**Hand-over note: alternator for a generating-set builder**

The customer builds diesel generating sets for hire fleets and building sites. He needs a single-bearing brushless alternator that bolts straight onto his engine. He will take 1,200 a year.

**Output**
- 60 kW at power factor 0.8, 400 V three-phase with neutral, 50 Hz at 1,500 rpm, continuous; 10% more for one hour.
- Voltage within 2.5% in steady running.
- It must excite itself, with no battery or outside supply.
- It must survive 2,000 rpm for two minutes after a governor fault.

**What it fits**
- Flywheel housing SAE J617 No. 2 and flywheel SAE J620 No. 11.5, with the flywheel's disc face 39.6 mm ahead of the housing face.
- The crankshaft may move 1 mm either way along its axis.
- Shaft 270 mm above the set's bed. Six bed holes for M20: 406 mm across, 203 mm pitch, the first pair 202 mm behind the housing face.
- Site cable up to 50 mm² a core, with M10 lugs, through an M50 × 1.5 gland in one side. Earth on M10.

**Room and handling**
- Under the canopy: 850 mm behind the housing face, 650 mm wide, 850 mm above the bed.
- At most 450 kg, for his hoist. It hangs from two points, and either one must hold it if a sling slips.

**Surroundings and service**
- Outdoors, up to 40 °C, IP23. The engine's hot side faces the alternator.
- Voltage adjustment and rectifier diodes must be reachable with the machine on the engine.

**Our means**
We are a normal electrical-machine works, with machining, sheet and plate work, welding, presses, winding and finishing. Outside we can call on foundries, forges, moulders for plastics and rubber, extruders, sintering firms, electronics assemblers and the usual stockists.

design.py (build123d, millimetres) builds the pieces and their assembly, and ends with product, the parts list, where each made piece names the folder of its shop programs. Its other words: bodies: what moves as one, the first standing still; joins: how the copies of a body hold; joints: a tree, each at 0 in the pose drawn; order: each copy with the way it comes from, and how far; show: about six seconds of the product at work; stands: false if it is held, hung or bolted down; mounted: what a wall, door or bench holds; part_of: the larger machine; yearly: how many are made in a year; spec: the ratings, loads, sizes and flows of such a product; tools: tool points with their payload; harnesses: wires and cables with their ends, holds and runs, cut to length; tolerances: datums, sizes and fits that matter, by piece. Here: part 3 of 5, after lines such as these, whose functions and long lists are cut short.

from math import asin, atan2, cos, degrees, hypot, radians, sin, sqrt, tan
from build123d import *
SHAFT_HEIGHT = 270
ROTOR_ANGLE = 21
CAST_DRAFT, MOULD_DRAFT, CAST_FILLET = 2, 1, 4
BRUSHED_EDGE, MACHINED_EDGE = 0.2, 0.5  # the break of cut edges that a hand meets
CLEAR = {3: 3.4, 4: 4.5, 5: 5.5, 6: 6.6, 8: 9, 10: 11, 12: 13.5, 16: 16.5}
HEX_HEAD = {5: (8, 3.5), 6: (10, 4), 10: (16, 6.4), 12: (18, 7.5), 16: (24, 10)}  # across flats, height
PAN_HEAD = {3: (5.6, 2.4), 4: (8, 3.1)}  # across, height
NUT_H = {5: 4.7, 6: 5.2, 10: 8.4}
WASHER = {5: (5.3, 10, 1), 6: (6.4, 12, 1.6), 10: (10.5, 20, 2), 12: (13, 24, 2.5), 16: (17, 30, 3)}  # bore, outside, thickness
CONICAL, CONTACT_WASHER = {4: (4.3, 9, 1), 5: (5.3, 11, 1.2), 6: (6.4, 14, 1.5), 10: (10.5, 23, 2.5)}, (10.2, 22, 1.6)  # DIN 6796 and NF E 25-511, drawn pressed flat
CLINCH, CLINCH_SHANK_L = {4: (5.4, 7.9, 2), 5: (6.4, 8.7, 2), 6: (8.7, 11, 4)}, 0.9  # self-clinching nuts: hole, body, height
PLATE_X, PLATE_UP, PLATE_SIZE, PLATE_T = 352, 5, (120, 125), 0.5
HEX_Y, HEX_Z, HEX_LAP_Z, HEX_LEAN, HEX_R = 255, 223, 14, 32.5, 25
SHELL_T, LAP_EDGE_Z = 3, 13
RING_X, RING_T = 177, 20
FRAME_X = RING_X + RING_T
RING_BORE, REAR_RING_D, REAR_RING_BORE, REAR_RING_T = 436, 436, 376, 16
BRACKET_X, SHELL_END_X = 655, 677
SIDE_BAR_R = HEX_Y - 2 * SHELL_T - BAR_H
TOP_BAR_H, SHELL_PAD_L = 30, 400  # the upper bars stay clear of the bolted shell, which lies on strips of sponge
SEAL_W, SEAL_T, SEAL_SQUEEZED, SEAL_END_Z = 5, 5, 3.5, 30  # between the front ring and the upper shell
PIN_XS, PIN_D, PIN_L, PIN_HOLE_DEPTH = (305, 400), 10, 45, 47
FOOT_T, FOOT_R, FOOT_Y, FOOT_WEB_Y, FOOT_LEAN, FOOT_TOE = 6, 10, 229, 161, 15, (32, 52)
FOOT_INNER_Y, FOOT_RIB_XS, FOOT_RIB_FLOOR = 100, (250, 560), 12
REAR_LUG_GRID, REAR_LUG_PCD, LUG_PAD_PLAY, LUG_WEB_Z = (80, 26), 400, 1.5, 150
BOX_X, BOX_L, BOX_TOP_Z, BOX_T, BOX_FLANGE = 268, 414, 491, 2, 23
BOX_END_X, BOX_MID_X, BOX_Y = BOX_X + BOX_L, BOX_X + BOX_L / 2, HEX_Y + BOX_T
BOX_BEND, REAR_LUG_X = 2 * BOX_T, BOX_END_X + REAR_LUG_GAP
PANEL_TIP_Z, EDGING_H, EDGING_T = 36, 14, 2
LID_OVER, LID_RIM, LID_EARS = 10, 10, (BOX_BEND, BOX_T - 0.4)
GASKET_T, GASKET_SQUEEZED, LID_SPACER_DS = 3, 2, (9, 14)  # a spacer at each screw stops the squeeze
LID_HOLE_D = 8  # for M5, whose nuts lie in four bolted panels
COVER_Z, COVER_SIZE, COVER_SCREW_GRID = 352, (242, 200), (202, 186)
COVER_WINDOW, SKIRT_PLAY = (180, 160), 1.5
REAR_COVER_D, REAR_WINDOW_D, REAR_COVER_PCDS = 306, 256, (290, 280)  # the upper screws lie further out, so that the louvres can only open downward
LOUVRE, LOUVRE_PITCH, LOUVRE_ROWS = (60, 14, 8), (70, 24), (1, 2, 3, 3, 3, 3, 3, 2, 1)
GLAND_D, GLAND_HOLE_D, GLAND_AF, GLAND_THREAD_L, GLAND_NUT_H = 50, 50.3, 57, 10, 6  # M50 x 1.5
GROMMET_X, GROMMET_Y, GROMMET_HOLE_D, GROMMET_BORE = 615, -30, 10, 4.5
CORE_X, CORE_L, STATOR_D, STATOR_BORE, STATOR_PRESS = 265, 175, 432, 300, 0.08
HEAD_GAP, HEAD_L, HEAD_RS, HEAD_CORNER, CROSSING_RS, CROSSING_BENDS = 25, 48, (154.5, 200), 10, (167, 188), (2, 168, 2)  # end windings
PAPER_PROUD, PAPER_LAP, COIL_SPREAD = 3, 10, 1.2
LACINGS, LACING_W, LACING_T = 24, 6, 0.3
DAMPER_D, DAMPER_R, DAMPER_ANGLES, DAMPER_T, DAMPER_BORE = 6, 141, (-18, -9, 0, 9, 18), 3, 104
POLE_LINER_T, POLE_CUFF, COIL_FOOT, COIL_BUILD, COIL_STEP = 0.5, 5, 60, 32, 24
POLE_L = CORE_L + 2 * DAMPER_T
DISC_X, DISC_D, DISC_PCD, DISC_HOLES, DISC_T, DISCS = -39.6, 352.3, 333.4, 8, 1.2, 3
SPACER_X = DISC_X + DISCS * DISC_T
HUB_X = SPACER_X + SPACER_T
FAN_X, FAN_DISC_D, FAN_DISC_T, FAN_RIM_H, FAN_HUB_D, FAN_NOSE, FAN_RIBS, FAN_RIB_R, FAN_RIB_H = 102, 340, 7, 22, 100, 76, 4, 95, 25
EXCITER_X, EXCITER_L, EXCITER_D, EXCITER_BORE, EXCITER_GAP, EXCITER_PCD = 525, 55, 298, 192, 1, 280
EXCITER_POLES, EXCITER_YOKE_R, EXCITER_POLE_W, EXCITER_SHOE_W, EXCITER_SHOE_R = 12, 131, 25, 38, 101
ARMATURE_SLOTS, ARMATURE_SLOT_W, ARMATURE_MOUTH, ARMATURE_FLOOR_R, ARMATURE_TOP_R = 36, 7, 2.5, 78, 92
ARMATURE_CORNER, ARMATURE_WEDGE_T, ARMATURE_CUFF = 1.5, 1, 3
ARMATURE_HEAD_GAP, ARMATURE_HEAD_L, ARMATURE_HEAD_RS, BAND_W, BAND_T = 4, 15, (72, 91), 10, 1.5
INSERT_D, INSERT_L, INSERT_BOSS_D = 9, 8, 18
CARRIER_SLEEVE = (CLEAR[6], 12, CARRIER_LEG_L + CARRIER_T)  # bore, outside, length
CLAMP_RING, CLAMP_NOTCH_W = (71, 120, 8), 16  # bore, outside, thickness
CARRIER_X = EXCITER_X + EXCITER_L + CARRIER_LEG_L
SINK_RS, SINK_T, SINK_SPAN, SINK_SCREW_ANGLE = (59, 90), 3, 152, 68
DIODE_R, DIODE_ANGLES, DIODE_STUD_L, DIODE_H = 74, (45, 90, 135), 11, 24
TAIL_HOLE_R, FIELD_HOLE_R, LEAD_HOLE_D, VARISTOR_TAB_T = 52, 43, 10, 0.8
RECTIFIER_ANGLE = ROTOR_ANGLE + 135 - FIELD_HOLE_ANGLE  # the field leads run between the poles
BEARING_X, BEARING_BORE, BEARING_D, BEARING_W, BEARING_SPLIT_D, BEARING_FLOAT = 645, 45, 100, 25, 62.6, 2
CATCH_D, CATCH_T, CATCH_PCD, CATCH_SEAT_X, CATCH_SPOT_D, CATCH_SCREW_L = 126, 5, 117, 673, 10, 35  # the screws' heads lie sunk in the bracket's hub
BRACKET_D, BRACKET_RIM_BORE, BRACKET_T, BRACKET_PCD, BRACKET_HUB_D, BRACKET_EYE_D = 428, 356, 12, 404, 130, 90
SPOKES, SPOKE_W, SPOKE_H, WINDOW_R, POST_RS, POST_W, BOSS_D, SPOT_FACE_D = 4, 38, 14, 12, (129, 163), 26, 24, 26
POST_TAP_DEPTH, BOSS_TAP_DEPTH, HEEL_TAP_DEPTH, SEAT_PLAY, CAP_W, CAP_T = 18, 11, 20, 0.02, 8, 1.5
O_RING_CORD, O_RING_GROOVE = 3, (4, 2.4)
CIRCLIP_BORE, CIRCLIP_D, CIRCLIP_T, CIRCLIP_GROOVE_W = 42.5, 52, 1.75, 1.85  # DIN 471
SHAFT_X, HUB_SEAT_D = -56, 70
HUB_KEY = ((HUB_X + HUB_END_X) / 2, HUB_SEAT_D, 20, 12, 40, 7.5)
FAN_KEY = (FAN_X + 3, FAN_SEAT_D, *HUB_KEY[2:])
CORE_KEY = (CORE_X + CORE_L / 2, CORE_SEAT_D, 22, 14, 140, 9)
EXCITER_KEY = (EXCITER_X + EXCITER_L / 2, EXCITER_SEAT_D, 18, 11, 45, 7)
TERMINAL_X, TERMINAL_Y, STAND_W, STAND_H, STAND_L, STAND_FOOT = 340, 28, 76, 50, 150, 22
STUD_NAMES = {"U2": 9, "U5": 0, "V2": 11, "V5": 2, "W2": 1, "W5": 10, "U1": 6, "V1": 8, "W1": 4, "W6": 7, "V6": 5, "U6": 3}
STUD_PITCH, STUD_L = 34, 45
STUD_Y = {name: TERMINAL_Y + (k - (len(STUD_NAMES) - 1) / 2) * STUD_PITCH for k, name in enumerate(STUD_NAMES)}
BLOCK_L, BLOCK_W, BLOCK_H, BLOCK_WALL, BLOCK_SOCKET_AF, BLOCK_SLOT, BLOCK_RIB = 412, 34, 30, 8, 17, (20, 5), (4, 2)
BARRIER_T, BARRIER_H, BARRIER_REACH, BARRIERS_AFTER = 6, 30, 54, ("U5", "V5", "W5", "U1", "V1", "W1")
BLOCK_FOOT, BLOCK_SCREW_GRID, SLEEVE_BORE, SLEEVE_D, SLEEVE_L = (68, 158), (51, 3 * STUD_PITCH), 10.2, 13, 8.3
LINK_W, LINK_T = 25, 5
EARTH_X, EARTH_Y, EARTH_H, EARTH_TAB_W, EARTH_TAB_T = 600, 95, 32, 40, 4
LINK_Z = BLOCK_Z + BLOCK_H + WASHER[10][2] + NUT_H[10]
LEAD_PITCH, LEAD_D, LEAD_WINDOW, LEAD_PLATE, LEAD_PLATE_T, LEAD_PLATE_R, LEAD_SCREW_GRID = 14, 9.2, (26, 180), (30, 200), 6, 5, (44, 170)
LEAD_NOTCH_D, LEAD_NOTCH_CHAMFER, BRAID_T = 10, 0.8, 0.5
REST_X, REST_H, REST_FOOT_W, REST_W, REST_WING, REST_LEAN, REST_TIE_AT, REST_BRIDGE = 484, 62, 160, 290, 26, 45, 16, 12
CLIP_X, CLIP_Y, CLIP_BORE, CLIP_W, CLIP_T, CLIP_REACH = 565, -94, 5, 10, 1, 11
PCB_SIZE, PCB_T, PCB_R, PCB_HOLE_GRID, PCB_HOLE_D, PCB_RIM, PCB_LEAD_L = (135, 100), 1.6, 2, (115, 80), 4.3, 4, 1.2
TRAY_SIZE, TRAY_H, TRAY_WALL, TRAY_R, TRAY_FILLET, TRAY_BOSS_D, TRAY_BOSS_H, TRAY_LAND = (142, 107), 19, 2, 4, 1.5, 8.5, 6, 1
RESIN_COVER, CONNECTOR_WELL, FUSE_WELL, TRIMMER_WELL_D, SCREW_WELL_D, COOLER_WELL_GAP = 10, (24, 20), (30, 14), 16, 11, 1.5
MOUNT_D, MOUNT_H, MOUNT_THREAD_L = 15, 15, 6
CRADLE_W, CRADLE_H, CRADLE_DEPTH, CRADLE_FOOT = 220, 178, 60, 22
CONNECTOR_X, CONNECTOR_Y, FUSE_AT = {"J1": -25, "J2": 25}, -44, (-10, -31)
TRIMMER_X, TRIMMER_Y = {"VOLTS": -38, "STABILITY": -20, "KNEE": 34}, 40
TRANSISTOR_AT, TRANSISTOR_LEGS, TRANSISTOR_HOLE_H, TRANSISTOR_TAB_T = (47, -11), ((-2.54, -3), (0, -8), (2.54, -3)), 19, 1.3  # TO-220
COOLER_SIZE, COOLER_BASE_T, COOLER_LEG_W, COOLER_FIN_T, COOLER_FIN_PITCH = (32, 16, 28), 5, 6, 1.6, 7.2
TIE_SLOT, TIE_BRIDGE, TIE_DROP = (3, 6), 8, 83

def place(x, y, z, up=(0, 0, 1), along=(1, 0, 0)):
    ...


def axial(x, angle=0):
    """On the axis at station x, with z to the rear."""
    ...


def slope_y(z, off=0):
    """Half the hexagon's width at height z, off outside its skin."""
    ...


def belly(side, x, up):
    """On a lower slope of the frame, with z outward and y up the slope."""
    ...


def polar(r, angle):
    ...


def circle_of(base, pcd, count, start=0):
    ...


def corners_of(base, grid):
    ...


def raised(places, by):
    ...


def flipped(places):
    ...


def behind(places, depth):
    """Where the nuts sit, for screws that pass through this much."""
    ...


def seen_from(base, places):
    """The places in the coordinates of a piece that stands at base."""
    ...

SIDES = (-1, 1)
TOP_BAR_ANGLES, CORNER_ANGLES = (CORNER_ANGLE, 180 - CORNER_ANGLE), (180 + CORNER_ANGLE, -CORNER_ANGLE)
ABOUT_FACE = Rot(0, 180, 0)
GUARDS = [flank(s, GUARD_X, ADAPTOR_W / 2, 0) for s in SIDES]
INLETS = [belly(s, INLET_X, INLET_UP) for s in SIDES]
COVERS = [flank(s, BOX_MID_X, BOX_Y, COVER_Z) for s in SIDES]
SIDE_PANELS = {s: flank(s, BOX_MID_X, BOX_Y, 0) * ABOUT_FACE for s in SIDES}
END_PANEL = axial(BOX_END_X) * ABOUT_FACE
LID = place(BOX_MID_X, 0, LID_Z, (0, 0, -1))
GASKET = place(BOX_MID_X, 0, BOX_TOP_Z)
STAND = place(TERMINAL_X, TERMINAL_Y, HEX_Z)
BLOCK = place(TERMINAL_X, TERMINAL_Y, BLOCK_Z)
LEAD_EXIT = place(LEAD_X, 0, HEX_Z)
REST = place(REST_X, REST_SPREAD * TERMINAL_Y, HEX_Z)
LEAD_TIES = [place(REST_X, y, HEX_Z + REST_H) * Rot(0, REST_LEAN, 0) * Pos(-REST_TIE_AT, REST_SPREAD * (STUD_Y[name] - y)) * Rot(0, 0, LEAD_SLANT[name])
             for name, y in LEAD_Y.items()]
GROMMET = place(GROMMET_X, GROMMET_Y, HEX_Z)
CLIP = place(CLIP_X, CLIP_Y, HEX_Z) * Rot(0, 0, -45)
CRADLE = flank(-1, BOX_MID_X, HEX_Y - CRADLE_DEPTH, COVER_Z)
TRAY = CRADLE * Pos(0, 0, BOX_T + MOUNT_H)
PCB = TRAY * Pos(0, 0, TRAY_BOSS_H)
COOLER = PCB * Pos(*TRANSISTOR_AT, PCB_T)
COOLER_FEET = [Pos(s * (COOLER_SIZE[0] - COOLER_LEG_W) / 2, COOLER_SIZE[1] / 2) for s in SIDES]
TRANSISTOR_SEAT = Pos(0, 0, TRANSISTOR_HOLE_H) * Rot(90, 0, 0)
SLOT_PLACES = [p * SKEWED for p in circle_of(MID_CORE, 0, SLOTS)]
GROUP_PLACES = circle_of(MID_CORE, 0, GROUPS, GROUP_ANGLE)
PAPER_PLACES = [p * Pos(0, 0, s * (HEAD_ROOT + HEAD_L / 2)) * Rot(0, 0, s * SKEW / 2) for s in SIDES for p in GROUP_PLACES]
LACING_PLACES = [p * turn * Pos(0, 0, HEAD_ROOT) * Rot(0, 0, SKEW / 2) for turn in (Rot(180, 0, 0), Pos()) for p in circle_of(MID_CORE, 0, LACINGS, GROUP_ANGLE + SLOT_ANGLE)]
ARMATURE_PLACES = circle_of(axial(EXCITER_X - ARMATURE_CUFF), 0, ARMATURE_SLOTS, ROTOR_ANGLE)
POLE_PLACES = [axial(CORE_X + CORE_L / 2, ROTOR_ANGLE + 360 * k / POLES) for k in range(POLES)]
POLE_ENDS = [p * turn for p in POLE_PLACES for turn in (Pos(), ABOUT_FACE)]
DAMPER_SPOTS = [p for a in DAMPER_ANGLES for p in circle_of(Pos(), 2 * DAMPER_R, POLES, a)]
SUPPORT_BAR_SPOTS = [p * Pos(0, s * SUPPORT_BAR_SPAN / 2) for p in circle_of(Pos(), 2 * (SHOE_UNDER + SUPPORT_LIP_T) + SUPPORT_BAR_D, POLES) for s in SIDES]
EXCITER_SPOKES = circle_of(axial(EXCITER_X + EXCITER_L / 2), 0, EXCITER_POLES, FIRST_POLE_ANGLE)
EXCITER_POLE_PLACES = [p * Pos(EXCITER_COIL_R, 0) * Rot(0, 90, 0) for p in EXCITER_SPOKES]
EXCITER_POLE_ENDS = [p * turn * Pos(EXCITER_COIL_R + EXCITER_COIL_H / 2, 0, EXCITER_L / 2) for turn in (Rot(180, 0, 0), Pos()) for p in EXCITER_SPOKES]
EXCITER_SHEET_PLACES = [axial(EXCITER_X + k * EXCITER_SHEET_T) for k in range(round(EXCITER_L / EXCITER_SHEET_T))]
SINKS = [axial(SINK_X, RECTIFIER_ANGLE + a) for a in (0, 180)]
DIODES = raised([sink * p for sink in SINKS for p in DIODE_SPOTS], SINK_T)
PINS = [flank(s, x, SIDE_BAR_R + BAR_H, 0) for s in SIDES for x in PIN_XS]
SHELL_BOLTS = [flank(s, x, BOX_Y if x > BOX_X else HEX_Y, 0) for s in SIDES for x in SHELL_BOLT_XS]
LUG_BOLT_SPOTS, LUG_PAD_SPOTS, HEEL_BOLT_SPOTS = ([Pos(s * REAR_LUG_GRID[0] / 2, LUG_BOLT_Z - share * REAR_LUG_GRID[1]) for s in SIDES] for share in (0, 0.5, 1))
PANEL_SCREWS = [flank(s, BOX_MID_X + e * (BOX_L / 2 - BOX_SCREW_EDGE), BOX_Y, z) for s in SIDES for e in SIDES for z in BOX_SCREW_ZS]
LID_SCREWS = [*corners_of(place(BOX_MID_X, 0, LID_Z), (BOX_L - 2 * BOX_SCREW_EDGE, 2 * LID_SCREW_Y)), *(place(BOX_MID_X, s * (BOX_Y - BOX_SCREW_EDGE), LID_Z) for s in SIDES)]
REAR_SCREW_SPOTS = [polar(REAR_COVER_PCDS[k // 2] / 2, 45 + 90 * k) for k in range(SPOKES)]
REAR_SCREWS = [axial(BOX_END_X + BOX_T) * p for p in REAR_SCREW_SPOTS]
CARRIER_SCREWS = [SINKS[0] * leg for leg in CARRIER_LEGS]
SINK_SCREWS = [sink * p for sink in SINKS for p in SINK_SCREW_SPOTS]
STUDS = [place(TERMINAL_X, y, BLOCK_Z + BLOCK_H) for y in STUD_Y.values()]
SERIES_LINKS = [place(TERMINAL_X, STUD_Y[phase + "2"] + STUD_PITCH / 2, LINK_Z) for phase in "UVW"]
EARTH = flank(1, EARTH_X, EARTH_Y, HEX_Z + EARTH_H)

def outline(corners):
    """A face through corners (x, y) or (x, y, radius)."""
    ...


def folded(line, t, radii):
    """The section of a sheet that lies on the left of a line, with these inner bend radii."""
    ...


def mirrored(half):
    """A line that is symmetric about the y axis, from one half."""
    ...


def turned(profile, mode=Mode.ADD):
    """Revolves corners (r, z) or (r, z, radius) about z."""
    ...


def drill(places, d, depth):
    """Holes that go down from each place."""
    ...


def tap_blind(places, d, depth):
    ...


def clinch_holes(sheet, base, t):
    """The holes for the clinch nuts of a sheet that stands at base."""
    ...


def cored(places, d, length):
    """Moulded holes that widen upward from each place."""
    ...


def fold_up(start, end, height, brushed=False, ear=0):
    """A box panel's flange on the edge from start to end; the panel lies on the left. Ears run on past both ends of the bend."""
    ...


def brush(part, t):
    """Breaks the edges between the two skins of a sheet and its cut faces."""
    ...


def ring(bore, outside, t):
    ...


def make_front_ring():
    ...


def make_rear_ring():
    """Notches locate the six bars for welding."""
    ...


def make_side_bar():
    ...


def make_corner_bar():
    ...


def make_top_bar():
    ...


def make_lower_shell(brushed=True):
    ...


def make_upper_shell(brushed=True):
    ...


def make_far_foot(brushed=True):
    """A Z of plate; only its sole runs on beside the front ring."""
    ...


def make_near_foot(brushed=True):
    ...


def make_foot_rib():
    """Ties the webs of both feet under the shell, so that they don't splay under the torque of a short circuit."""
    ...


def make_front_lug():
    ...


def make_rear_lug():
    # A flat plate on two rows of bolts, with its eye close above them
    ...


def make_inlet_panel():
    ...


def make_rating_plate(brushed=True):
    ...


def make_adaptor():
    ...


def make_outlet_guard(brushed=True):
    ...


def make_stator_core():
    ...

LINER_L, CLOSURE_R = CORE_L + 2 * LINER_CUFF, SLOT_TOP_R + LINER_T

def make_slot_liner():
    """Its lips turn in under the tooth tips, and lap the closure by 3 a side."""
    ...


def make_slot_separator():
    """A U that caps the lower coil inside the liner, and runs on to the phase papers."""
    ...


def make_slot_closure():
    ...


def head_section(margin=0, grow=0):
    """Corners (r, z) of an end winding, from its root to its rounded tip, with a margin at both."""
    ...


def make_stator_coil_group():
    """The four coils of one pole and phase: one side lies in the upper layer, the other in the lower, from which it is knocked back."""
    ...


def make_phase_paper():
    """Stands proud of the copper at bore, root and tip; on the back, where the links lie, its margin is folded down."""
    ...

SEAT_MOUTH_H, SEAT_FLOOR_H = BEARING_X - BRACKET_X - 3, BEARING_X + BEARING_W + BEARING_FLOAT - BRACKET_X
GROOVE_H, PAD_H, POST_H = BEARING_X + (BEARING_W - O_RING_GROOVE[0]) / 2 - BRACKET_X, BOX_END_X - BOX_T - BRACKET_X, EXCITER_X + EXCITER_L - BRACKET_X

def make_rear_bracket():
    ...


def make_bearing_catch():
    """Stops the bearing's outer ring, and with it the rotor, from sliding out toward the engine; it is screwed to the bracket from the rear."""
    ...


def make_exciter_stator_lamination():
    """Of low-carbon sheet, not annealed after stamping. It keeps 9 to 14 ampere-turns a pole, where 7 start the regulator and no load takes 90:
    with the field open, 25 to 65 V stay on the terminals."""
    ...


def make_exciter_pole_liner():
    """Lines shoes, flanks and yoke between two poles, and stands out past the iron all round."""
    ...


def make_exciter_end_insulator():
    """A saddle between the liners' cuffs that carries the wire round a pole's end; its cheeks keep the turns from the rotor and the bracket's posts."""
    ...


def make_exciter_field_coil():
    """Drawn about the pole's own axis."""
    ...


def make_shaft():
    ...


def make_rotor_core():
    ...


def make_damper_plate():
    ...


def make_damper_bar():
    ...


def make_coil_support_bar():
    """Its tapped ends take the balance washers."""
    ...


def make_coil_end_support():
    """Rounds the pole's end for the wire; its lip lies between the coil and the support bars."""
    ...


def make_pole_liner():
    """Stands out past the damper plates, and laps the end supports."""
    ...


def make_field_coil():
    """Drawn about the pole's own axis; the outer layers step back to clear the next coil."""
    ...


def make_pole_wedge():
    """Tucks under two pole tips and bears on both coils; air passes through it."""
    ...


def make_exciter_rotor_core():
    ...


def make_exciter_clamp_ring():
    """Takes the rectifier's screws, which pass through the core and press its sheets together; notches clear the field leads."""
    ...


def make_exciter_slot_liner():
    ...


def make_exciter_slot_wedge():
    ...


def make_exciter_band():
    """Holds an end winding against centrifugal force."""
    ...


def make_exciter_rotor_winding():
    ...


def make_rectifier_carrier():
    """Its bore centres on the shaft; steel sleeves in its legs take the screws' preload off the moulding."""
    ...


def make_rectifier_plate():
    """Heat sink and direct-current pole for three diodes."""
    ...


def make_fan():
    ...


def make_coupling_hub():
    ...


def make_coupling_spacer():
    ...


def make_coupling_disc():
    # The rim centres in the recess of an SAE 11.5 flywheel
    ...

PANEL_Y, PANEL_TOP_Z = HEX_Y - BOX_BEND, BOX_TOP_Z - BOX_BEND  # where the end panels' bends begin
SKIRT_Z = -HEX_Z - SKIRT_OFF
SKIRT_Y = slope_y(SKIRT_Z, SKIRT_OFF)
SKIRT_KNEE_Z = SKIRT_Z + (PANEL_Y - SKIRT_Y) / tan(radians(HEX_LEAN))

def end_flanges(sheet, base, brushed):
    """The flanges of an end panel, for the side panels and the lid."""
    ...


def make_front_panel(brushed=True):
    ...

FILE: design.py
def make_end_panel(brushed=True):
    """Closes both the box and the frame; its skirt laps the lower shell."""
    skirt = mirrored([(-PANEL_Y, SKIRT_KNEE_Z), (-SKIRT_Y, SKIRT_Z)])
    with BuildPart() as part:
        extrude(outline([*skirt, (PANEL_Y, PANEL_TOP_Z), (-PANEL_Y, PANEL_TOP_Z)]), BOX_T)
        Hole(REAR_WINDOW_D / 2)
        with BuildSketch():
            with Locations(*LUG_PAD_SPOTS):
                SlotCenterToCenter(REAR_LUG_GRID[1], BOSS_D + 2 * LUG_PAD_PLAY, rotation=90)
        extrude(amount=BOX_T, mode=Mode.SUBTRACT)
        if brushed:
            brush(part, BOX_T)
        end_flanges("End panel", END_PANEL, brushed)
        for a, b in zip(skirt, skirt[1:]):
            relief = (Vector(*b) - Vector(*a)).normalized() * BOX_T / 2
            fold_up(Vector(*a) + relief, Vector(*b) - relief, BOX_FLANGE, brushed)
        drill(seen_from(END_PANEL, REAR_SCREWS), CLEAR[6], 2 * BOX_T)
    return part.part


def side_panel(sheet, side, brushed):
    base, half = SIDE_PANELS[side], BOX_L / 2
    with BuildPart() as part:
        with BuildSketch():
            add(outline(mirrored([(half, -LAP_EDGE_Z), (half, PANEL_TOP_Z)])))
            with Locations((0, COVER_Z)):
                RectangleRounded(*COVER_WINDOW, 6, mode=Mode.SUBTRACT)
        extrude(amount=BOX_T)
        fold_up((half, PANEL_TOP_Z), (-half, PANEL_TOP_Z), BOX_FLANGE)
        if brushed:
            brush(part, BOX_T)
        drill(seen_from(base, PANEL_SCREWS), CLEAR[6], BOX_T)
        drill(seen_from(base, SHELL_BOLTS), CLEAR[10], BOX_T)
        clinch_holes(sheet, base, BOX_T)
    return part.part


def make_near_side_panel(brushed=True):
    return side_panel("Near side panel", -1, brushed)


def make_far_side_panel(brushed=True):
    return side_panel("Far side panel", 1, brushed)


def make_lid(brushed=True):
    x, y = BOX_L / 2 + LID_OVER - BOX_BEND, BOX_Y + LID_OVER - BOX_BEND
    rim = mirrored([(x, -y), (x, y)])
    with BuildPart() as part:
        extrude(outline(rim), BOX_T)
        # Ears close the corners
        for k, corner in enumerate(rim):
            fold_up(rim[k - 1], corner, LID_RIM, brushed, LID_EARS[k % 2])
        drill(seen_from(LID, LID_SCREWS), LID_HOLE_D, BOX_T)
    return part.part


def make_lid_gasket():
    with BuildPart() as part:
        with BuildSketch():
            RectangleRounded(BOX_L - BOX_BEND, 2 * BOX_Y - BOX_BEND, 3)
            RectangleRounded(BOX_L - 2 * BOX_FLANGE, 2 * (BOX_Y - BOX_FLANGE), 3, mode=Mode.SUBTRACT)
        extrude(amount=GASKET_T)
        drill(seen_from(GASKET, LID_SCREWS), LID_SPACER_DS[1], BOX_T + GASKET_T)
    return part.part


def cover_plate(hole=0):
    with BuildPart() as part:
        with BuildSketch():
            RectangleRounded(*COVER_SIZE, 2)
            with GridLocations(*COVER_SCREW_GRID, 2, 2):
                Circle(CLEAR[5] / 2, mode=Mode.SUBTRACT)
            if hole:
                Circle(hole / 2, mode=Mode.SUBTRACT)
        extrude(amount=BOX_T)
    return part.part


def make_regulator_cover():
    return cover_plate()


def make_gland_plate():
    return cover_plate(GLAND_HOLE_D)


LOUVRE_SPOTS = [((k - (count - 1) / 2) * LOUVRE_PITCH[0], (row - (len(LOUVRE_ROWS) - 1) / 2) * LOUVRE_PITCH[1]) for row, count in enumerate(LOUVRE_ROWS) for k in range(count)]


def louvre_hood(brushed=False):
    long, wide, high = LOUVRE
    with BuildPart() as hood:
        extrude(Plane.YZ * outline([(-wide / 2, 0), (wide / 2, 0), (-wide / 2, high)]), long / 2, both=True)
        extrude(Plane.XZ * outline(mirrored([(long / 2, 0), (long / 2 - high, high)])), wide, both=True, mode=Mode.INTERSECT)
        if brushed:
            chamfer(hood.faces().sort_by(Axis.Y)[0].edges().sort_by(Axis.Z)[1:], BRUSHED_EDGE)
    return hood.part


def make_rear_cover(brushed=True):
    # The louvres open downward
    hood, opening = louvre_hood(brushed), louvre_hood()
    with BuildPart() as part:
        with BuildSketch():
            Circle(REAR_COVER_D / 2)
            with Locations(*REAR_SCREW_SPOTS):
                Circle(CLEAR[5] / 2, mode=Mode.SUBTRACT)
        extrude(amount=BOX_T)
        if brushed:
            brush(part, BOX_T)
        with Locations(*((*spot, BOX_T) for spot in LOUVRE_SPOTS)):
            add(hood)
        with Locations(*LOUVRE_SPOTS):
            add(opening, mode=Mode.SUBTRACT)
    return part.part


# ---------------------------------------------------------------- terminals and regulator

STAND_LINE = mirrored([(STAND_W / 2 + STAND_FOOT, SHELL_T), (STAND_W / 2, SHELL_T), (STAND_W / 2, STAND_H)])


def make_terminal_bracket():
    with BuildPart() as part:
        extrude(Plane.XZ * folded(STAND_LINE, SHELL_T, [SHELL_T] * 4), STAND_L / 2, both=True)
        clinch_holes("Terminal bracket", STAND, SHELL_T)
    return part.part


def make_earth_tab():
    half = EARTH_TAB_W / 2
    with BuildPart() as part:
        extrude(outline(mirrored([(half, -EARTH_H), (half, half, 2 * EARTH_TAB_T)])), EARTH_TAB_T)
        Hole(CLEAR[10] / 2)
    return part.part


def block_pockets():
    """A hexagon socket keeps each stud's head from turning, walled off from the next and clear of the bracket."""
    with BuildPart() as pockets:
        with BuildSketch():
            with GridLocations(0, STUD_PITCH, 1, len(STUDS)):
                RegularPolygon(BLOCK_SOCKET_AF / 2, 6, major_radius=False)
            with GridLocations(0, STUD_PITCH, 1, len(STUDS) - 1):
                RectangleRounded(*BLOCK_SLOT, 2)
        extrude(amount=BLOCK_H - BLOCK_WALL, taper=MOULD_DRAFT)
    return pockets.part


def make_terminal_block():
    borders = {name: STUD_Y[name] - TERMINAL_Y + STUD_PITCH / 2 for name in list(STUD_NAMES)[:-1]}
    with BuildPart() as part:
        with BuildSketch():
            RectangleRounded(BLOCK_W, BLOCK_L, 5)
        extrude(amount=BLOCK_H, taper=MOULD_DRAFT)
        with BuildSketch():
            RectangleRounded(*BLOCK_FOOT, 6)
        extrude(amount=BLOCK_WALL, taper=MOULD_DRAFT)
        # Ribs lengthen the creepage path under the links
        with BuildSketch(Plane.XY.offset(BLOCK_H)):
            with Locations(*((0, y) for name, y in borders.items() if name not in BARRIERS_AFTER)):
                Rectangle(BLOCK_W - 2, BLOCK_RIB[0])
        extrude(amount=BLOCK_RIB[1], taper=3 * MOULD_DRAFT)
        # Barriers part the phases over the whole length of their lugs, and keep these from turning
        with BuildSketch():
            with Locations(*((BARRIER_REACH / 2 - BLOCK_W / 4 - 1, borders[name]) for name in BARRIERS_AFTER)):
                SlotCenterToCenter(BARRIER_REACH + BLOCK_W / 2, BARRIER_T)
        extrude(amount=BLOCK_H + BARRIER_H, taper=MOULD_DRAFT)
        add(block_pockets(), mode=Mode.SUBTRACT)
        # Seats for the sleeves, which stand a little proud and take the studs' preload off the moulding
        drill(seen_from(BLOCK, STUDS), SLEEVE_D, BLOCK_WALL)
        cored(corners_of(Pos(), BLOCK_SCREW_GRID), CLEAR[6], BLOCK_WALL)
    return part.part


def copper_link(studs, sensing=False):
    """A bar over a row of studs, perhaps with an M4 thread for a sensing lead."""
    with BuildPart() as part:
        with BuildSketch():
            RectangleRounded(LINK_W, (studs - 1) * STUD_PITCH + LINK_W, 2)
            with GridLocations(0, STUD_PITCH, 1, studs):
                Circle(CLEAR[10] / 2, mode=Mode.SUBTRACT)
            if sensing:
                Circle(4 / 2, mode=Mode.SUBTRACT)
        extrude(amount=LINK_T)
    return part.part


def make_line_terminal():
    # The pad between the stator's lug and the load's, on a stud M10
    return copper_link(1)


def make_series_link():
    return copper_link(2, sensing=True)


def make_star_bar():
    return copper_link(3)


def make_lead_plate():
    """One of two halves that close round the twelve stator leads where they enter the box; with both off, the lugs pass through the shell's window."""
    wide, half = LEAD_PLATE[0], LEAD_PLATE[1] / 2
    with BuildPart() as part:
        with BuildSketch():
            add(outline([(0, -half), (wide, -half, LEAD_PLATE_R), (wide, half, LEAD_PLATE_R), (0, half)]))
            with GridLocations(0, LEAD_PITCH, 1, len(STUDS)):
                Circle(LEAD_NOTCH_D / 2, mode=Mode.SUBTRACT)
            with GridLocations(*LEAD_SCREW_GRID, 2, 2):
                Circle(CLEAR[5] / 2, mode=Mode.SUBTRACT)
        extrude(amount=LEAD_PLATE_T)
        chamfer([e for e in part.edges().filter_by(GeomType.CIRCLE) if abs(e.arc_center.X) < 0.01], LEAD_NOTCH_CHAMFER)
    return part.part


REST_LINE = [(0, 0), (0, REST_H), (-REST_WING * sin(radians(REST_LEAN)), REST_H + REST_WING * cos(radians(REST_LEAN)))]


def make_lead_support():
    """Each stator lead is tied to its wing through a pair of slots, halfway to the stud."""
    shoulder, top = REST_H - REST_TIE_AT, REST_H + REST_WING
    with BuildPart() as part:
        extrude(Plane.XZ * folded(REST_LINE, SHELL_T, [SHELL_T]), REST_W / 2, both=True)
        extrude(Plane.YZ * outline(mirrored([(REST_FOOT_W / 2, 0), (REST_W / 2, shoulder, 10), (REST_W / 2, top)])), REST_WING, both=True, mode=Mode.INTERSECT)
        with BuildSketch(*seen_from(REST, LEAD_TIES)):
            with GridLocations(0, REST_BRIDGE, 1, 2):
                SlotOverall(TIE_SLOT[1], TIE_SLOT[0])
        extrude(amount=-SHELL_T, mode=Mode.SUBTRACT)
    return part.part


CRADLE_LINE = mirrored([(-CRADLE_W / 2 - CRADLE_FOOT, CRADLE_DEPTH - BOX_T), (-CRADLE_W / 2, CRADLE_DEPTH - BOX_T), (-CRADLE_W / 2, 0)])


def make_regulator_bracket():
    with BuildPart() as part:
        extrude(Plane.XZ * folded(CRADLE_LINE, BOX_T, [BOX_T] * 4), CRADLE_H / 2, both=True)
        clinch_holes("Regulator bracket", CRADLE, BOX_T)
        # A bridge for a cable tie under each connector
        with BuildSketch():
            with Locations(*((x, -TIE_DROP) for x in CONNECTOR_X.values())):
                with GridLocations(TIE_BRIDGE, 0, 2, 1):
                    Rectangle(*TIE_SLOT)
        extrude(amount=BOX_T, mode=Mode.SUBTRACT)
    return part.part


def tray_room(top):
    """What the regulator's tray holds, up to this height."""
    with BuildPart() as room:
        with BuildSketch(Plane.XY.offset(TRAY_WALL)):
            RectangleRounded(TRAY_SIZE[0] - 2 * TRAY_WALL, TRAY_SIZE[1] - 2 * TRAY_WALL, TRAY_R - TRAY_WALL)
        extrude(amount=top - TRAY_WALL, taper=-MOULD_DRAFT)
        with BuildSketch(Plane.XY.offset(TRAY_WALL)):
            with GridLocations(*PCB_HOLE_GRID, 2, 2):
                Circle(TRAY_BOSS_D / 2)
        extrude(amount=TRAY_BOSS_H - TRAY_WALL, taper=MOULD_DRAFT, mode=Mode.SUBTRACT)
        fillet(room.edges().group_by(Axis.Z)[0], TRAY_FILLET)
    return room.part


def tray_notches():
    """Where the wires leave the two terminal blocks."""
    half, sill = CONNECTOR_WELL[0] / 2 - TRAY_WALL, TRAY_BOSS_H + PCB_T + TRAY_LAND
    with BuildPart() as notches:
        for x in CONNECTOR_X.values():
            extrude(Pos(x, -TRAY_SIZE[1] / 2) * (Plane.XZ * outline(mirrored([(half, sill), (half + 1, TRAY_H)]))), 2 * TRAY_WALL, both=True)
    return notches.part


def make_regulator_tray():
    with BuildPart() as part:
        with BuildSketch():
            RectangleRounded(*TRAY_SIZE, TRAY_R)
        extrude(amount=TRAY_H - TRAY_LAND, taper=-MOULD_DRAFT)
        # A straight land under the parting at the rim
        extrude(part.faces().sort_by(Axis.Z)[-1], TRAY_LAND)
        fillet(part.edges().group_by(Axis.Z)[0], TRAY_FILLET + TRAY_WALL)
        add(tray_room(TRAY_H), mode=Mode.SUBTRACT)
        add(tray_notches(), mode=Mode.SUBTRACT)
        cored(flipped(corners_of(Pos(0, 0, TRAY_BOSS_H), PCB_HOLE_GRID)), PCB_HOLE_D, TRAY_BOSS_H)
    return part.part


def make_regulator_board():
    with BuildPart() as part:
        with BuildSketch():
            RectangleRounded(*PCB_SIZE, PCB_R)
            with GridLocations(*PCB_HOLE_GRID, 2, 2):
                Circle(PCB_HOLE_D / 2, mode=Mode.SUBTRACT)
            with Locations(*(Pos(*TRANSISTOR_AT) * p for p in COOLER_FEET)):
                Circle(CLEAR[3] / 2, mode=Mode.SUBTRACT)
        extrude(amount=PCB_T)
    return part.part


def cooler_line():
    """The section of the transistor's heat sink: two fins between two legs that take the screws."""
    half, deep, fin = COOLER_SIZE[0] / 2, COOLER_SIZE[1], (COOLER_FIN_PITCH + COOLER_FIN_T) / 2
    return mirrored([(half, 0), (half, deep), (half - COOLER_LEG_W, deep), (half - COOLER_LEG_W, COOLER_BASE_T),
                     (fin, COOLER_BASE_T), (fin, deep), (fin - COOLER_FIN_T, deep), (fin - COOLER_FIN_T, COOLER_BASE_T)])


def make_regulator_heat_sink():
    with BuildPart() as part:
        extrude(outline(cooler_line()), COOLER_SIZE[2])
        drill([TRANSISTOR_SEAT], 3, COOLER_BASE_T)
        tap_blind(flipped(COOLER_FEET), 3, COOLER_LEG_W)
    return part.part


def make_regulator_potting():
    """Buries the board and its parts. Silicone plugs keep wells open for the terminals, the fuse, the trimmers, the screws and the heat sink's fins."""
    top, transistor = Plane.XY.offset(TRAY_BOSS_H + PCB_T), make_field_transistor()
    with BuildPart() as part:
        add(tray_room(TRAY_BOSS_H + PCB_T + RESIN_COVER))
        with BuildSketch(top):
            with Locations(*((x, 2 - PCB_SIZE[1] / 2) for x in CONNECTOR_X.values())):
                Rectangle(*CONNECTOR_WELL)
            with Locations(Pos(*FUSE_AT) * Pos(0, -1)):
                Rectangle(*FUSE_WELL)
            with Locations(*((x, TRIMMER_Y) for x in TRIMMER_X.values())):
                Circle(TRIMMER_WELL_D / 2)
            with GridLocations(*PCB_HOLE_GRID, 2, 2):
                Circle(SCREW_WELL_D / 2)
            # The resin meets the heat sink only on the transistor's side, where it buries the legs
            with Locations(TRANSISTOR_AT):
                Rectangle(COOLER_SIZE[0] + 2 * COOLER_WELL_GAP, COOLER_SIZE[1] + COOLER_WELL_GAP, align=(Align.CENTER, Align.MIN))
        extrude(amount=RESIN_COVER, mode=Mode.SUBTRACT)
        with Locations(top.location * Pos(*TRANSISTOR_AT)):
            add(transistor, mode=Mode.SUBTRACT)
        with BuildSketch(Plane.XY.offset(TRAY_BOSS_H)):
            RectangleRounded(*PCB_SIZE, PCB_R)
        extrude(amount=PCB_T, mode=Mode.SUBTRACT)
        with BuildSketch(Plane.XY.offset(TRAY_BOSS_H)):
            RectangleRounded(*(size - 2 * PCB_RIM for size in PCB_SIZE), PCB_R)
        extrude(amount=-PCB_LEAD_L, mode=Mode.SUBTRACT)
        drill([Pos(*TRANSISTOR_AT, TRAY_BOSS_H) * p for p in COOLER_FEET], *PAN_HEAD[3])
    return part.part


# ---------------------------------------------------------------- bought parts

def hexagon(across, height, bottom=0):
    """A hexagon with chamfered corners, as the first feature of a part."""
    corner, top = across / sqrt(3), bottom + height
    drop = (corner - across / 2) * 0.8
    with BuildSketch(Plane.XY.offset(bottom)) as plan:
        RegularPolygon(corner, 6)
    extrude(plan.sketch, height)
    turned([(0, bottom), (corner + 1, bottom), (corner + 1, top - drop - 1), (across / 2 - 0.2, top), (0, top)], Mode.INTERSECT)


def shank(d, length):
    turned([(0, 0), (d / 2, 0), (d / 2, 0.5 - length), (d / 2 - 0.5, -length), (0, -length)])


def make_hex_bolt(d, length):
    with BuildPart() as part:
        hexagon(*HEX_HEAD[d])
        shank(d, length)
    return part.part


def make_flange_screw(length):
    """DIN 6921 M5."""
    with BuildPart() as part:
        hexagon(8, 5.4)
        turned([(0, 0), (5.9, 0), (5.9, 1), (3.5, 2.1), (0, 2.1)])
        shank(5, length)
    return part.part


def make_cap_screw(d, length):
    head, key = {4: (7, 3), 5: (8.5, 4), 6: (10, 5), 8: (13, 6)}[d]
    with BuildPart() as part:
        turned([(0, 0), (head / 2, 0), (head / 2, 0.9 * d), (head / 2 - 0.1 * d, d), (0, d)])
        shank(d, length)
        with BuildSketch(Plane.XY.offset(d)):
            RegularPolygon(key / sqrt(3), 6)
        extrude(amount=-0.55 * d, mode=Mode.SUBTRACT)
    return part.part


def make_pan_screw(length, d=4):
    """ISO 7045."""
    across, high = PAN_HEAD[d]
    with BuildPart() as part:
        turned([(0, 0), (across / 2, 0), (across / 2, high, 0.55 * high), (0, high)])
        shank(d, length)
        with BuildSketch(Plane.XY.offset(high)):
            Rectangle(d, 0.9)
            Rectangle(0.9, d)
        extrude(amount=-0.6 * high, mode=Mode.SUBTRACT)
    return part.part


def make_nut(d):
    with BuildPart() as part:
        hexagon(HEX_HEAD[d][0], NUT_H[d])
        Hole(d / 2)
    return part.part


def make_clinch_nut(d):
    hole, body, high = CLINCH[d]
    with BuildPart() as part:
        turned([(d / 2, -CLINCH_SHANK_L), (hole / 2, -CLINCH_SHANK_L), (hole / 2, 0), (body / 2, 0), (body / 2, high), (d / 2, high)])
    return part.part


def make_washer(d):
    return ring(*WASHER[d])


def make_key(key):
    _, _, w, h, long, _ = key
    with BuildPart() as part:
        with BuildSketch():
            SlotOverall(long, w)
        extrude(amount=h)
    return part.part


def key_place(key):
    x, d, *_, sunk = key
    return axial(x, ROTOR_ANGLE) * Location(Plane((0, d / 2 - sunk, 0), x_dir=(0, 0, 1), z_dir=(0, 1, 0)))


def make_circlip():
    with BuildPart() as part:
        with BuildSketch():
            Circle(CIRCLIP_D / 2)
            with Locations(*((CIRCLIP_D / 2 - 1.5, s * 5) for s in SIDES)):
                Circle(3.6)
                Circle(1.25, mode=Mode.SUBTRACT)
            Circle(CIRCLIP_BORE / 2, mode=Mode.SUBTRACT)
            Rectangle(CIRCLIP_D, 4, align=(Align.MIN, Align.CENTER), mode=Mode.SUBTRACT)
        extrude(amount=CIRCLIP_T)
    return part.part


def make_o_ring():
    with BuildPart() as part:
        Torus((BEARING_D + O_RING_CORD) / 2, O_RING_CORD / 2)
    return part.part


def make_bearing_cap():
    """A rubber-covered steel cup that shuts the bearing housing over the shaft's end."""
    r = BRACKET_EYE_D / 2
    with BuildPart() as part:
        turned([(0, 0), (r, 0, CAP_T), (r, -CAP_W), (r - CAP_T, -CAP_W), (r - CAP_T, -CAP_T), (0, -CAP_T)])
    return part.part

def make_diode():
    """DO-5 case with an M6 stud and a solder tag."""
    with BuildPart() as part:
        hexagon(17, 4)
        turned([(0, 4), (7, 4), (7, 11, 1), (2, 11), (2, 14), (0, 14)])
        with Locations((0, 0, DIODE_H)):
            Box(1.5, 6, DIODE_H - 13, align=(Align.CENTER, Align.CENTER, Align.MAX))
        shank(6, DIODE_STUD_L)
    return part.part


def make_field_transistor():
    """TO-220, upright with its tab on y = 0; the drain's leg is cranked forward for creepage."""
    low, standing = TRANSISTOR_HOLE_H - 13, (Align.CENTER, Align.MAX, Align.MIN)
    (_, row), (_, ahead), _ = TRANSISTOR_LEGS
    with BuildPart() as part:
        with Locations((0, 0, low)):
            Box(10, TRANSISTOR_TAB_T, 15.8, align=standing)
            Box(10, 4.5, 9.2, align=standing)
        with BuildSketch():
            with Locations(*TRANSISTOR_LEGS[::2]):
                Rectangle(0.8, 0.5)
        extrude(amount=low)
        extrude(Plane.YZ * folded([(ahead + 0.25, 0), (ahead + 0.25, low / 2), (row + 0.25, low / 2), (row + 0.25, low)], 0.5, (0.5, 0.5)), 0.4, both=True)
        drill(raised([TRANSISTOR_SEAT], TRANSISTOR_TAB_T), 3.6, TRANSISTOR_TAB_T)
    return part.part


def make_varistor():
    """A coated disc with two strap lugs."""
    span = 2 * DIODE_R * cos(radians(SINK_SCREW_ANGLE))
    with BuildPart() as part:
        with BuildSketch():
            SlotCenterToCenter(span, 10)
            with GridLocations(span, 0, 2, 1):
                Circle(WASHER[5][0] / 2, mode=Mode.SUBTRACT)
        extrude(amount=VARISTOR_TAB_T)
        turned([(0, -SINK_T), (11.5, -SINK_T, 2), (11.5, SINK_T + VARISTOR_TAB_T, 2), (0, SINK_T + VARISTOR_TAB_T)])
    return part.part


def make_edging_strip():
    """A rubber U on the front panel's saddle."""
    def band(off):
        low = PANEL_TIP_Z + 2 + off * sin(radians(HEX_LEAN))
        return folded(mirrored([(-slope_y(low, off), low), (-slope_y(HEX_Z + off, off), HEX_Z + off)]), EDGING_H - off, [HEX_R + off] * 2)

    with BuildPart() as part:
        extrude(Plane.XY.offset(-EDGING_T) * band(0), BOX_T + 2 * EDGING_T)
        extrude(band(EDGING_T), BOX_T, mode=Mode.SUBTRACT)
    return part.part


def make_shell_seal():
    """A strip of sponge rubber, stuck to the front ring; the upper shell's edge is pushed into it."""
    line = mirrored([(-slope_y(z, -SHELL_T), z) for z in (SEAL_END_Z, HEX_Z - SHELL_T)])
    with BuildPart() as part:
        extrude(folded(line, SEAL_W, [HEX_R - SHELL_T] * 2), SEAL_T)
    return part.part


def make_shell_pad():
    """The same strip, stuck along a top bar; it keeps the upper shell from drumming."""
    with BuildPart() as part:
        Box(SEAL_T, SEAL_W, SHELL_PAD_L, align=(Align.MIN, Align.CENTER, Align.CENTER))
    return part.part


def make_pin():
    """ISO 2338."""
    with BuildPart() as part:
        Cylinder(PIN_D / 2, PIN_L, align=(Align.CENTER, Align.CENTER, Align.MIN))
        chamfer(part.edges().filter_by(GeomType.CIRCLE), 1)
    return part.part


def make_lacing():
    # The tape passes over the edges of the phase papers, and runs on from loop to loop; each loop is drawn closed
    with BuildPart() as part:
        arc = degrees(LACING_W / HEAD_RS[0])
        revolve(Rot(0, 0, -arc / 2) * (Plane.XZ * (outline(head_section(PAPER_PROUD, LACING_T)) - outline(head_section(PAPER_PROUD)))), Axis.Z, arc)
    return part.part


def make_grommet():
    bore, waist = GROMMET_BORE / 2, GROMMET_HOLE_D / 2
    with BuildPart() as part:
        turned([(bore, 2, 1), (waist + 2, 2, 1), (waist + 2, 0), (waist, 0), (waist, -SHELL_T), (waist + 1, -SHELL_T), (waist, -SHELL_T - 2), (bore, -SHELL_T - 2, 1)])
    return part.part


def make_cable_clip():
    """A P-clip; its loop lies beside the screw, toward x."""
    loop = CLIP_BORE / 2 + CLIP_T
    with BuildPart() as part:
        with BuildSketch(Plane.XZ):
            with Locations((CLIP_REACH, loop)):
                Circle(loop)
            with Locations((-CLIP_W / 2, 0)):
                Rectangle(CLIP_REACH + CLIP_W / 2, 2 * CLIP_T, align=Align.MIN)
            with Locations((CLIP_REACH, loop)):
                Circle(CLIP_BORE / 2, mode=Mode.SUBTRACT)
        extrude(amount=CLIP_W / 2, both=True)
        Hole(WASHER[5][0] / 2)
    return part.part


def make_cable_gland():
    """As delivered, shut by its blanking disc."""
    with BuildPart() as part:
        hexagon(GLAND_AF, 30)
        turned([(GLAND_D / 2, 7), (GLAND_AF, 7), (GLAND_AF, 14), (GLAND_D / 2, 14)], Mode.SUBTRACT)
        turned([(0, 30), (27, 30), (27, 39, 7), (0, 39)])
        shank(GLAND_D, GLAND_THREAD_L)
        drill([Pos(0, 0, 39)], 36, 4)
        drill([Pos(0, 0, 32)], 40, 32 + GLAND_THREAD_L)
    return part.part


def make_gland_nut():
    with BuildPart() as part:
        hexagon(GLAND_AF, GLAND_NUT_H)
        Hole(GLAND_D / 2)
    return part.part


def make_rubber_mount():
    with BuildPart() as part:
        turned([(0, 0), (MOUNT_D / 2, 0), (MOUNT_D / 2, MOUNT_H), (0, MOUNT_H)])
        shank(4, MOUNT_THREAD_L)
        drill([Pos(0, 0, MOUNT_H)], 4, MOUNT_THREAD_L)
    return part.part


def each(places, piece):
    return [p * piece for p in places]


if __name__ == "__main__":
    m5_screw, m10_washer, contact_washer, m10_nut, hub_key = make_flange_screw(12), make_washer(10), ring(*CONTACT_WASHER), make_nut(10), make_key(HUB_KEY)
    assembly = Compound(children=[
        axial(RING_X) * make_front_ring(),  # Front ring-1
        axial(BRACKET_X - REAR_RING_T) * make_rear_ring(),  # Rear ring-1
        *each([axial(FRAME_X, a) for a in (180, 0)], make_side_bar()),  # Side bar
        *each([axial(FRAME_X, a) for a in CORNER_ANGLES], make_corner_bar()),  # Corner bar
        *each([axial(FRAME_X, a) for a in TOP_BAR_ANGLES], make_top_bar()),  # Top bar
        axial(FRAME_X) * make_lower_shell(),  # Lower shell-1
        axial(FRAME_X) * make_upper_shell(),  # Upper shell-1
        axial(FRAME_X) * make_shell_seal(),  # Shell seal-1
        *each([axial((FRAME_X + BRACKET_X) / 2) * polar(SIDE_BAR_R + TOP_BAR_H, a) for a in TOP_BAR_ANGLES], make_shell_pad()),  # Shell pad
        Pos(RING_X, 0, 0) * make_near_foot(),  # Near foot-1
        Pos(RING_X, 0, 0) * make_far_foot(),  # Far foot-1
        *each([axial(x - FOOT_T / 2) * Pos(0, -SHAFT_HEIGHT) for x in FOOT_RIB_XS], make_foot_rib()),  # Foot rib
        axial(FRAME_X) * make_front_lug(),  # Front lug-1
        axial(REAR_LUG_X) * make_rear_lug(),  # Rear lug-1
        *each(INLETS, make_inlet_panel()),  # Inlet panel
        belly(-1, PLATE_X, PLATE_UP) * make_rating_plate(),  # Rating plate-1
        axial(0) * make_adaptor(),  # Adaptor-1
        *each(GUARDS, make_outlet_guard()),  # Outlet guard

        axial(CORE_X) * make_stator_core(),  # Stator core-1
        *each(flipped(PINS), make_pin()),  # Stator pin
        *each(SLOT_PLACES, make_slot_liner()),  # Slot liner
        *each(SLOT_PLACES, make_slot_separator()),  # Slot separator
        *each([p * Pos(CLOSURE_R, 0) for p in SLOT_PLACES], make_slot_closure()),  # Slot closure
        *each(GROUP_PLACES, make_stator_coil_group()),  # Stator coil group
        *each(PAPER_PLACES, make_phase_paper()),  # Phase paper
        *each(LACING_PLACES, make_lacing()),  # Lacing

        axial(BRACKET_X) * make_rear_bracket(),  # Rear bracket-1
        *each(EXCITER_SHEET_PLACES, make_exciter_stator_lamination()),  # Exciter stator lamination
        *each([p * Rot(0, 0, 180 / EXCITER_POLES) for p in EXCITER_SPOKES], make_exciter_pole_liner()),  # Exciter pole liner
        *each(EXCITER_POLE_ENDS, make_exciter_end_insulator()),  # Exciter end insulator
        *each(EXCITER_POLE_PLACES, make_exciter_field_coil()),  # Exciter field coil
        axial(BEARING_X) * ring(BEARING_SPLIT_D, BEARING_D, BEARING_W),  # Bearing outer ring-1
        axial(BEARING_X) * ring(BEARING_BORE, BEARING_SPLIT_D, BEARING_W),  # Bearing inner ring-1
        axial(BEARING_X + BEARING_W / 2) * make_o_ring(),  # Bearing O-ring-1
        axial(BEARING_X + BEARING_W) * make_circlip(),  # Circlip-1
        axial(BRACKET_X + PAD_H) * make_bearing_cap(),  # Bearing cap-1
        axial(BRACKET_X + SEAT_MOUTH_H - CATCH_T) * make_bearing_catch(),  # Bearing catch-1

        axial(SHAFT_X, ROTOR_ANGLE) * make_shaft(),  # Shaft-1
        key_place(HUB_KEY) * hub_key,  # Hub key-1
        key_place(CORE_KEY) * make_key(CORE_KEY),  # Core key-1
        key_place(FAN_KEY) * hub_key,  # Fan key-1
        key_place(EXCITER_KEY) * make_key(EXCITER_KEY),  # Exciter key-1
        axial(CORE_X, ROTOR_ANGLE) * make_rotor_core(),  # Rotor core-1
        *each([axial(x, ROTOR_ANGLE) for x in (CORE_X - DAMPER_T, CORE_X + CORE_L)], make_damper_plate()),  # Damper plate
        *each([POLE_PLACES[0] * p for p in DAMPER_SPOTS], make_damper_bar()),  # Damper bar
        *each([POLE_PLACES[0] * p for p in SUPPORT_BAR_SPOTS], make_coil_support_bar()),  # Coil support bar
        *each(raised(POLE_ENDS, POLE_L / 2), make_coil_end_support()),  # Coil end support
        *each(POLE_ENDS, make_pole_liner()),  # Pole liner
        *each([p * Pos(0, COIL_FOOT) * Rot(-90, 0, 0) for p in POLE_PLACES], make_field_coil()),  # Field coil
        *each(POLE_PLACES, make_pole_wedge()),  # Pole wedge
        axial(EXCITER_X, ROTOR_ANGLE) * make_exciter_rotor_core(),  # Exciter rotor core-1
        axial(EXCITER_X - CLAMP_RING[2], ROTOR_ANGLE) * make_exciter_clamp_ring(),  # Exciter clamp ring-1
        *each(ARMATURE_PLACES, make_exciter_slot_liner()),  # Exciter slot liner
        axial(EXCITER_X, ROTOR_ANGLE) * make_exciter_rotor_winding(),  # Exciter rotor winding-1
        *each([p * Pos(ARMATURE_TOP_R - ARMATURE_WEDGE_T / 2, 0) for p in ARMATURE_PLACES], make_exciter_slot_wedge()),  # Exciter slot wedge
        *each([axial(EXCITER_X - ARMATURE_HEAD_GAP - BAND_W), axial(EXCITER_X + EXCITER_L + ARMATURE_HEAD_GAP)], make_exciter_band()),  # Exciter band
        axial(CARRIER_X, RECTIFIER_ANGLE) * make_rectifier_carrier(),  # Rectifier carrier-1
        *each(raised(SINK_SCREWS, -INSERT_L), ring(5, INSERT_D, INSERT_L)),  # Rectifier insert
        *each(flipped(CARRIER_SCREWS), ring(*CARRIER_SLEEVE)),  # Carrier sleeve
        *each(SINKS, make_rectifier_plate()),  # Rectifier plate
        *each(DIODES[:3], make_diode()),  # Forward diode
        *each(DIODES[3:], make_diode()),  # Reverse diode
        *each([p * Pos(DIODE_R * sin(radians(SINK_SCREW_ANGLE)), 0, SINK_T) * Rot(0, 0, 90) for p in SINKS], make_varistor()),  # Varistor
        axial(FAN_X, ROTOR_ANGLE) * make_fan(),  # Fan-1
        axial(HUB_X, ROTOR_ANGLE) * make_coupling_hub(),  # Coupling hub-1
        axial(SPACER_X, ROTOR_ANGLE) * make_coupling_spacer(),  # Coupling spacer-1
        *each([axial(SPACER_X - (k + 1) * DISC_T, ROTOR_ANGLE) for k in range(DISCS)], make_coupling_disc()),  # Coupling disc

        axial(BOX_X) * make_front_panel(),  # Front panel-1
        axial(BOX_X) * make_edging_strip(),  # Edging strip-1
        END_PANEL * make_end_panel(),  # End panel-1
        SIDE_PANELS[-1] * make_near_side_panel(),  # Near side panel-1
        SIDE_PANELS[1] * make_far_side_panel(),  # Far side panel-1
        LID * make_lid(),  # Lid-1
        GASKET * make_lid_gasket(),  # Lid gasket-1
        *each(behind(LID_SCREWS, BOX_T), ring(*LID_SPACER_DS, GASKET_SQUEEZED)),  # Lid spacer
        COVERS[0] * make_regulator_cover(),  # Regulator cover-1
        COVERS[1] * make_gland_plate(),  # Gland plate-1
        COVERS[1] * Pos(0, 0, BOX_T) * make_cable_gland(),  # Cable gland-1
        COVERS[1] * ABOUT_FACE * make_gland_nut(),  # Gland nut-1
        axial(BOX_END_X) * make_rear_cover(),  # Rear cover-1

        STAND * make_terminal_bracket(),  # Terminal bracket-1
        EARTH * ABOUT_FACE * make_earth_tab(),  # Earth tab-1
        BLOCK * make_terminal_block(),  # Terminal block-1
        *each([place(TERMINAL_X, STUD_Y[phase + "1"], LINK_Z) for phase in "UVW"], make_line_terminal()),  # Line terminal
        *each(SERIES_LINKS, make_series_link()),  # Series link
        place(TERMINAL_X, STUD_Y["V6"], LINK_Z) * make_star_bar(),  # Star bar-1
        *each(circle_of(LEAD_EXIT, 0, 2), make_lead_plate()),  # Lead plate
        REST * make_lead_support(),  # Lead support-1
        GROMMET * make_grommet(),  # Grommet-1
        CLIP * make_cable_clip(),  # Cable clip-1
        CRADLE * make_regulator_bracket(),  # Regulator bracket-1
        *each(raised(corners_of(CRADLE, PCB_HOLE_GRID), BOX_T), make_rubber_mount()),  # Regulator mount
        TRAY * make_regulator_tray(),  # Regulator tray-1
        PCB * make_regulator_board(),  # Regulator board-1
        COOLER * make_regulator_heat_sink(),  # Regulator heat sink-1
        COOLER * make_field_transistor(),  # Field transistor-1
